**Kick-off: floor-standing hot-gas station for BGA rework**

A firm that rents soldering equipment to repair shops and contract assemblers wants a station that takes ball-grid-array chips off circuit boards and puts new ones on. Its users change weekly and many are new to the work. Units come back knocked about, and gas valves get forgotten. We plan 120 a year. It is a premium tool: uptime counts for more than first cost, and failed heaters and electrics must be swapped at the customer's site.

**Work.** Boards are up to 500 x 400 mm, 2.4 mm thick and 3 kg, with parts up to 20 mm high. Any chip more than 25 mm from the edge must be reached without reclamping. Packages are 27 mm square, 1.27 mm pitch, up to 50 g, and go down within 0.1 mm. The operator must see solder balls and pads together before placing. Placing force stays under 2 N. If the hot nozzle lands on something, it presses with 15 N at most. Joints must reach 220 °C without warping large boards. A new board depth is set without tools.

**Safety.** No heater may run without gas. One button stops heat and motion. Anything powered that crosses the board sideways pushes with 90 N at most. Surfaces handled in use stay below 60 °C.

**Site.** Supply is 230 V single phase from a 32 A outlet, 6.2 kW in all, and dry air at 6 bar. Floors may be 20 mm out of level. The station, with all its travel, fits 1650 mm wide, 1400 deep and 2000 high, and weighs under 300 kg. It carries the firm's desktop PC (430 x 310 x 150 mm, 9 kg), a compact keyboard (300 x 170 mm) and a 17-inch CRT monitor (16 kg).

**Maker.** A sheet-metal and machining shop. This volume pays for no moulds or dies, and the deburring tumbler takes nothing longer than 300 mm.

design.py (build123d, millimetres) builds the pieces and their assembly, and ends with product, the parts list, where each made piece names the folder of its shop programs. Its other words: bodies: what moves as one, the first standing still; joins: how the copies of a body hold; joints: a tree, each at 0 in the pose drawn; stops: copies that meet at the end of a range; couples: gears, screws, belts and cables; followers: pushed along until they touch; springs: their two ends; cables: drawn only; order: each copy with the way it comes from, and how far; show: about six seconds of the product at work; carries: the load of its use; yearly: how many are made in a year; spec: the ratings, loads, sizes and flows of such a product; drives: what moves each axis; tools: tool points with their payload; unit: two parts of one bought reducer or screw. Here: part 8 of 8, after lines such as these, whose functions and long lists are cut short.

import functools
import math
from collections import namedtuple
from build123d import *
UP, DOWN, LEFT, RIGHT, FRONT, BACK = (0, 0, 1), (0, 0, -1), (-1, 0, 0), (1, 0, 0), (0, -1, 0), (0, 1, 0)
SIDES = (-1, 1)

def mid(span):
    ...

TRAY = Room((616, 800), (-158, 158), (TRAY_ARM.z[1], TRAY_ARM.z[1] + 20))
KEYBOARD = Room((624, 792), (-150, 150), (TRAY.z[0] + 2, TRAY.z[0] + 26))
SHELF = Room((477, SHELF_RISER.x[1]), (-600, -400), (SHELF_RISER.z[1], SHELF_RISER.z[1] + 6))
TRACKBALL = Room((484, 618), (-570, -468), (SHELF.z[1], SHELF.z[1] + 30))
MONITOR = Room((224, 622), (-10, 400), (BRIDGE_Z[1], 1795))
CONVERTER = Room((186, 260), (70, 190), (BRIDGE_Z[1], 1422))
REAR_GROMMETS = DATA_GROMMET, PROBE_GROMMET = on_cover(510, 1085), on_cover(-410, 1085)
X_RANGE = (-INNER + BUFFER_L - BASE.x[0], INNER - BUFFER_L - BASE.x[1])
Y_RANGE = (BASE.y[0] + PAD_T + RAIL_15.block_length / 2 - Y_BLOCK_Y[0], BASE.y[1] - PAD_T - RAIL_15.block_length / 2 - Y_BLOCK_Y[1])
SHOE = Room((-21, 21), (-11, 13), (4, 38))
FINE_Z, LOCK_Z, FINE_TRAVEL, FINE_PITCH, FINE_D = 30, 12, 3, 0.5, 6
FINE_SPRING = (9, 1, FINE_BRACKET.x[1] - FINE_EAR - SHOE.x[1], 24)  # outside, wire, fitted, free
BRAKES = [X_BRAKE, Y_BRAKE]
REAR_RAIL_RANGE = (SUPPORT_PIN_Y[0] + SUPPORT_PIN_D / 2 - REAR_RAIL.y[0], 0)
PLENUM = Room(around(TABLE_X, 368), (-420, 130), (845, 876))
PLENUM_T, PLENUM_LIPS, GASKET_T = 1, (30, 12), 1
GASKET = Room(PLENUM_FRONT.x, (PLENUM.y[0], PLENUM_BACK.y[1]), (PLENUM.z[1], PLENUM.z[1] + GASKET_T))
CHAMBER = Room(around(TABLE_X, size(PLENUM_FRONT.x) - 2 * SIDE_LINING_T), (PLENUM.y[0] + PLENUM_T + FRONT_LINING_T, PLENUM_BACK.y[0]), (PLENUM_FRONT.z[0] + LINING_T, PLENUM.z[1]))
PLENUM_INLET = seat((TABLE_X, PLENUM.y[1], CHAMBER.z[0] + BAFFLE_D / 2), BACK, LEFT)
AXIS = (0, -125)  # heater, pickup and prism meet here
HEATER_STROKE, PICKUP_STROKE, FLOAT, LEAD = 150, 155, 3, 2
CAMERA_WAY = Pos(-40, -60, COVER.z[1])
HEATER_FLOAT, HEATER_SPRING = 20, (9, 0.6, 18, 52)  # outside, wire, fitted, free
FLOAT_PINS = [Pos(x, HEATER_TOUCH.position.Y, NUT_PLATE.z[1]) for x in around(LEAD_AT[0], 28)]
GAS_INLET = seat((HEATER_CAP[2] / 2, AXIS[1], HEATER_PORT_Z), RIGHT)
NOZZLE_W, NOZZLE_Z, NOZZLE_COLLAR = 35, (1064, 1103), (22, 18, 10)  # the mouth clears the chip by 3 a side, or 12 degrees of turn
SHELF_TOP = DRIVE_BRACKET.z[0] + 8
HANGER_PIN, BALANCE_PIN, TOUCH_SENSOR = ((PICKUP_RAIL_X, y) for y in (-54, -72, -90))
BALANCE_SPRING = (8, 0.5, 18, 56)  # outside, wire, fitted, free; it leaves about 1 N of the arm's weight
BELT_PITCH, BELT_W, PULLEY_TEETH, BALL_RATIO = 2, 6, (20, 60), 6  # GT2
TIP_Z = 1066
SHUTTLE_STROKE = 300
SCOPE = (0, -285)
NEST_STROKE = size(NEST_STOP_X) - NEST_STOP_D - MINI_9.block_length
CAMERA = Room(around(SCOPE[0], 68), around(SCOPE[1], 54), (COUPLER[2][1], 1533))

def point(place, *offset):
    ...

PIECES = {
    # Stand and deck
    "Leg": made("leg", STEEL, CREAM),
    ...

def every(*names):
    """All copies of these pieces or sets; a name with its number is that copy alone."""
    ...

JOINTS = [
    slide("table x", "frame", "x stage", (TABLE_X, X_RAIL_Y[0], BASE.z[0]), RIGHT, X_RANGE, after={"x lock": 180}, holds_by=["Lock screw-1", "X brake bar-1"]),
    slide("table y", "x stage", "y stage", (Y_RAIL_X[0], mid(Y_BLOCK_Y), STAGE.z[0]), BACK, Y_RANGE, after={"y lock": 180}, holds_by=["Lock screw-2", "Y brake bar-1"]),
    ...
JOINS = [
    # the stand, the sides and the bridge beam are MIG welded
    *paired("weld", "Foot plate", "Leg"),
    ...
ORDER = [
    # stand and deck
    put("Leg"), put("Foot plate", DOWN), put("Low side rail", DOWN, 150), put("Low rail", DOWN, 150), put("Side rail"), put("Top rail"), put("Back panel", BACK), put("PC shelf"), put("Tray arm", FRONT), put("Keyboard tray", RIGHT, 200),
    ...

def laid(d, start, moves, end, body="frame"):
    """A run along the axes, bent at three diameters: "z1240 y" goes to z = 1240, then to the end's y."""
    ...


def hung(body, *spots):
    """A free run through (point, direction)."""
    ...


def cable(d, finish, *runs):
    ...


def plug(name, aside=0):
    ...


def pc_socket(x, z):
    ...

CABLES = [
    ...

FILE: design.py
    # computer and video
    cable(6, "black", hung("focus", ((*SCOPE, CAMERA.z[1] + 14), UP)), hung("frame", ((-22, -190, 1600), (-0.2, 1, 0))), laid(6, point(CAMERA_WAY, 0, 0, 4), "z1512 x-76 z1476 x-10 z1338 y16 x168 z1040 x y228 z y", point(DATA_GROMMET, 4.5, 0, 4)),
          hung("frame", ((400, 290, 1250), (-0.6, 0, 1)), ((200, CONVERTER.y[1], 1405), FRONT))),
    cable(8, "grey", laid(8, plug("computer"), "y212 x616 z x y", point(DATA_GROMMET, -4, 0, 4)), hung("frame", ((595, 358, 960), DOWN), ((678, 350, 600), DOWN), ((630, 284, 200), LEFT), (pc_socket(90, 70)[0], FRONT))),
    cable(6, "grey", hung("frame", pc_socket(60, 45), ((630, 262, 175), RIGHT), ((690, 342, 600), UP), ((620, 345, 960), UP), ((380, 275, 1330), (-1, 0, 0.5)), ((240, CONVERTER.y[1], 1405), FRONT))),
    cable(6, "grey", hung("frame", ((220, CONVERTER.y[1], 1412), BACK), ((270, 420, 1480), (0.5, 0.6, 0.5)), ((370, MONITOR.y[1], 1530), FRONT))),
    cable(6, "black", hung("frame", pc_socket(40, 95), ((630, 270, 225), RIGHT), ((668, 356, 600), UP), ((630, 362, 960), UP), ((520, 445, 1400), UP), ((480, MONITOR.y[1], 1530), FRONT))),
    cable(4, "grey", hung("frame", pc_socket(20, 20), ((630, 256, 150), RIGHT), ((730, 215, 420), UP), ((mid(KEYBOARD.x), KEYBOARD.y[1], TRAY.z[1] + 4), FRONT))),
    cable(4, "#a8a49c", hung("frame", ((mid(TRACKBALL.x), TRACKBALL.y[1], SHELF.z[1] + 5), BACK), ((600, -380, 956), (1, 0.8, 0)), ((690, -270, 962), (0.3, 1, 0.3)), ((705, -90, 1090), (0.1, 0.3, 1)), ((742, 60, 1260), (0, 0.5, 1)), ((692, 245, 1362), (-0.5, 1, 0)),
                              ((650, 330, 1150), DOWN), ((700, 352, 600), DOWN), ((630, 256, 165), LEFT), (pc_socket(20, 35)[0], FRONT))),
]

product = {
    "name": "Hot-gas BGA rework station",
    "yearly": 120,
    "pieces": PIECES,
    "bodies": {
        "frame": [],
        "y stage": every("Lead gland-3", "Lead gland nut-3", "Y block", "Stage plate", "Y block screw", "Fine bracket-2", "Y bracket screw", "Fine spring-2", "Socket riser", "Riser",
            "Earth socket", "Frame rail", "Cross rod", "Board support", "Support pin", "Support set screw", "Front bar", "Rear bar", "Frame screw", "Slot nut", "Front board rail",
            "Front rail screw", "Board clip", "Clip screw", "Handle lug", "Handle stay", "Handle screw", "Handle rod", "Probe collar", "Collar set screw", "Plenum spacer",
            "Plenum pan", "Plenum screw", "Plenum front", "Plenum back", "Plenum baffle", "Element rest", "Bottom element", "Element nut", "Plenum inlet", "Baffle plug",
            "Plenum thermocouple", "Plenum cut-out", "Plenum earth stud", "Plenum terminals", "Plenum terminal screw", "Plenum sensor nut", "Plenum top", "Plenum top screw",
            "Terminal cover", "Terminal cover screw", "Terminal grommet", "Plenum washer", "Floor lining", "Side lining", "Front lining", "Plenum gasket", "Terminal earth stud",
            "Terminal earth nut", "Stage earth stud", "Chain end-2", "Chain screw"),
        "x stage": every("X block", "Table base", "X block screw", "Y rail", "Y rail screw", "Y brake bar", "Y bar screw", "Base bar", "Bar washer", "Bar bolt", "Bar screw", "Rear bar screw",
            "Y pad", "Fine bracket-1", "X bracket screw", "Fine spring-1", "Chain end-1", "Lead clamp", "Base chain screw"),
        "x shoe": every("Brake shoe-1"),
        "y shoe": every("Brake shoe-2"),
        "x knob": every("Fine screw-1", "Fine nut-1", "Fine nut-2"),
        "y knob": every("Fine screw-2", "Fine nut-3", "Fine nut-4"),
        "x lock": every("Lock screw-1"),
        "y lock": every("Lock screw-2"),
        "rear rail": every("Guide nut", "Rear board rail", "Rear clamp", "Board plunger"),
        "heater": every("Heater block", "Heater carriage", "Heater block screw", "Nut block", "Nut block screw", "Sensor flag", "Heater flag screw", "Heater arm",
            "Heater arm screw", "Heater spacer", "Heater cap", "Heater screw", "Tube bush", "Heater barrel", "Heater insulation", "Core washer", "Top element", "Nozzle seat",
            "Seat screw", "Nozzle thermocouple", "Heater cut-out", "Heater earth stud", "Gas inlet", "Heat shield", "Shield screw", "Nozzle body", "Nozzle roof", "Nozzle collar",
            "Nozzle baffle", "Nozzle screw", "Nozzle key", "Nozzle cut-out", "Bush cover", "Bush cover screw"),
        "heater drive": every("Lead nut", "Lead nut screw", "Nut plate", "Float pin", "Heater spring", "Heater touch sensor"),
        "heater screw": every("Lead screw", "Foot bearing inner", "Thrust bearing inner", "Bearing lock nut", "Heater motor shaft", "Coupling", "Wind knob", "Wind set screw"),
        "pickup": every("Pickup block-1", "Pickup nut", "Pickup nut screw", "Drive bracket", "Drive block screw", "Pickup flag", "Pickup flag screw", "Touch sensor", "Force sensor", "Balance spring"),
        "float": every("Pickup block-2", "Float plate", "Float block screw", "Pickup arm", "Pickup arm screw", "Hanger screw", "Balance washer", "Balance screw", "Balance nut",
            "Theta bearing outer", "Outer spacer", "Theta belt", "Belt idler", "Idler washer", "Idler nut"),
        "pickup screw": every("Pickup lead screw"),
        "spindle": every("Theta bearing inner-1", "Theta bearing inner-2", "Bearing spacer-1", "Preload spring-1", "Pickup spindle", "Large pulley", "Pulley set screw-1", "Vacuum swivel", "Tube collet",
            "Pickup tube", "Pickup tip", "Vacuum cup"),
        "sleeve": every("Theta bearing inner-3", "Theta bearing inner-4", "Bearing spacer-2", "Preload spring-2", "Theta sleeve", "Spline nut", "Spline set screw", "Small pulley", "Pulley set screw-2"),
        "theta knob": every("Reducer input", "Theta knob", "Theta set screw"),
        "theta shaft": every("Reducer output", "Hub set screw", "Theta shaft"),
        "shuttle": every("Shuttle block", "Shuttle carriage", "Shuttle block screw", "Cylinder rod", "Rod nut", "Rod lug", "Rod lug screw", "Housing floor", "Housing side", "Side screw",
            "Housing back", "Back screw", "Housing screw", "Housing hood", "Hood screw", "Hood plug", "Polariser", "Prism seat", "Prism seat screw", "Prism jack screw", "Prism half",
            "Rear mirror", "Mirror mount", "Mirror mount screw", "Turning mirror", "Trim screw", "Fibre light", "Light screw", "Prism pivot", "Prism spring", "Nest rail", "Nest rail screw", "Nest stop"),
        "nest": every("Nest block", "Nest riser", "Nest plunger", "Chip nest", "Nest screw", "Nest insert", "Nest handle", "Nest handle screw"),
        "nest detent": every("Nest plunger ball"),
        "focus": every("Zoom carrier", "Carrier screw", "Zoom body", "Objective", "Camera coupler", "Coupler screw", "Camera"),
    },
    "joins": JOINS,
    "joints": JOINTS,
    "stops": [
        {"joint": "table x", "at": X_RANGE[0], "between": ["Table base-1", "Buffer-1"]}, {"joint": "table x", "at": X_RANGE[1], "between": ["Table base-1", "Buffer-3"]},
        {"joint": "table y", "at": Y_RANGE[0], "between": ["Y block-1", "Y pad-1"]}, {"joint": "table y", "at": Y_RANGE[1], "between": ["Y block-2", "Y pad-3"]},
        *[{"joint": f"{axis} fine", "at": s * FINE_TRAVEL, "between": [f"Brake shoe-{k}", f"Fine bracket-{k}"]} for axis, k in (("x", 1), ("y", 2)) for s in SIDES],
        {"joint": "board width", "at": 0, "between": ["Guide nut-1", "Rear bar-1"]}, {"joint": "board width", "at": REAR_RAIL_RANGE[0], "between": ["Rear board rail-1", "Support pin-1"]},
        {"joint": "heater z", "at": -HEATER_STROKE, "between": [every("Lead nut screw")[0], "Heater buffer-1"]},
        {"joint": "heater float", "at": 0, "between": ["Nut block-1", "Nut plate-1"]}, {"joint": "heater float", "at": HEATER_FLOAT, "between": ["Nut block-1", "Float pin-1"]},
        {"joint": "touch", "at": 0, "between": ["Hanger screw-1", "Force sensor-1"]}, {"joint": "touch", "at": FLOAT, "between": ["Pickup arm-1", "Drive bracket-1"]},
        {"joint": "shuttle", "at": -SHUTTLE_STROKE, "between": ["Shuttle carriage-1", "Damper-1"]}, {"joint": "shuttle", "at": 0, "between": ["Rod lug-1", "Damper-2"]},
        {"joint": "nest", "at": -NEST_STROKE, "between": ["Nest block-1", "Nest stop-1"]}, {"joint": "nest", "at": 0, "between": ["Nest block-1", "Nest stop-2"]},
    ],
    "followers": [{"joint": "nest detent", "between": ["Nest plunger ball-1", "Shuttle carriage-1"], "toward": -1}],
    "couples": [
        *[{"follows": f"{axis} fine", "drive": f"{axis} fine knob", "ratio": FINE_PITCH / 360, "between": [f"Brake shoe-{k}", f"Fine screw-{k}"]} for axis, k in (("x", 1), ("y", 2))],
        {"follows": "heater screw", "drive": "heater z", "ratio": -360 / LEAD, "between": ["Lead screw-1", "Lead nut-1"], "unit": True},
        {"follows": "pickup screw", "drive": "pickup z", "ratio": -360 / LEAD, "between": ["Pickup lead screw-1", "Pickup nut-1"], "unit": True},
        {"follows": "theta shaft", "drive": "theta knob", "ratio": 1 / BALL_RATIO, "between": ["Reducer output-1", "Reducer input-1"], "unit": True},
        {"follows": "theta sleeve", "drive": "theta shaft", "ratio": 1, "between": ["Spline nut-1", "Theta shaft-1"]},
        {"follows": "theta", "drive": "theta sleeve", "between": ["Large pulley-1", "Small pulley-1"], "belt": "Theta belt-1"},
    ],
    "springs": [
        *[{"copy": f"Fine spring-{k + 1}", "from": [f"{axis} shoe", point(BRAKES[k], SHOE.x[1], 0, FINE_Z)], "to": [f"{axis} stage", point(BRAKES[k], SHOE.x[1] + FINE_SPRING[2], 0, FINE_Z)]} for k, axis in enumerate("xy")],
        *[{"copy": f"Heater spring-{k + 1}", "from": ["heater drive", point(pin)], "to": ["heater", point(pin, 0, 0, HEATER_SPRING[2])]} for k, pin in enumerate(FLOAT_PINS)],
        {"copy": "Balance spring-1", "from": ["pickup", [*BALANCE_PIN, SHELF_TOP]], "to": ["float", [*BALANCE_PIN, SHELF_TOP + BALANCE_SPRING[2]]]},
    ],
    "drives": [  # running torque at 1200 rpm through a 2 mm lead of 35% efficiency; the screws lock themselves
        {"joint": "heater z", "by": ["Heater motor-1", "Heater motor shaft-1"], "rated": 100, "peak": 400, "speed": 40},
        {"joint": "pickup z", "by": ["Pickup motor-1", "Pickup lead screw-1"], "rated": 60, "peak": 200, "speed": 40},
        {"joint": "shuttle", "by": ["Cylinder body-1", "Cylinder rod-1"], "rated": 38, "peak": 51, "speed": 150},  # on the return; outward it pushes with 68 N at 6 bar, because a finger can get in its way
    ],
    "tools": [{"on": "Vacuum cup-1", "at": [*AXIS, TIP_Z], "payload_kg": 0.05}],
    "carries": [{"on": ["Front board rail-1", "Rear board rail-1"], "newtons": 30}],
    "cables": CABLES,
    "order": ORDER,
    # The controller lowers the heater at most 10 further than the pickup, so that a chip on the cup stays 4 under the baffle. With the shuttle in, only the pickup moves, and only down to the nest.
    "show": [
        {"move": {"x lock": 180, "y lock": 180}, "seconds": 0.3},
        {"move": {"table x": 200, "table y": 110}, "seconds": 0.9},
        {"move": {"shuttle": -SHUTTLE_STROKE, "nest": -NEST_STROKE}, "seconds": 0.9},
        {"move": {"pickup z": -15}, "seconds": 0.3},
        {"move": {"pickup z": 0}, "seconds": 0.3},
        {"move": {"nest": 0}, "seconds": 0.3},
        {"move": {"pickup z": -10, "theta knob": 1620, "table x": 120, "table y": 40}, "seconds": 0.7},
        {"move": {"pickup z": 0, "x lock": 0, "y lock": 0}, "seconds": 0.2},
        {"move": {"shuttle": 0}, "seconds": 0.6},
        {"move": {"pickup z": -150, "heater z": -140}, "seconds": 0.9},
        {"move": {"pickup z": -143, "heater z": -148}, "seconds": 0.3},
        {"move": {"pickup z": 0, "heater z": 0}, "seconds": 1.0},
    ],
    "spec": {
        "grams": 240000,
        "volts": 230, "watts": 6200, "hot": {"Top element-1": 500, **dict.fromkeys(every("Bottom element"), 700)},
        "flows": [
            {"of": "air", "bar": 0.2, "in": point(GAS_INLET, 0, 0, 12), "out": [AXIS[0] + 8, AXIS[1], NOZZLE_Z[0] + 2], "bore": 2.5},
            {"of": "air", "bar": 0.1, "in": point(PLENUM_INLET, 0, 0, 12), "out": [mid(PLENUM.x), mid(CHAMBER.y), GASKET.z[1] + PLENUM_T / 2], "bore": 1.5},  # the inlet takes nearly all of this pressure
        ],
    },
}
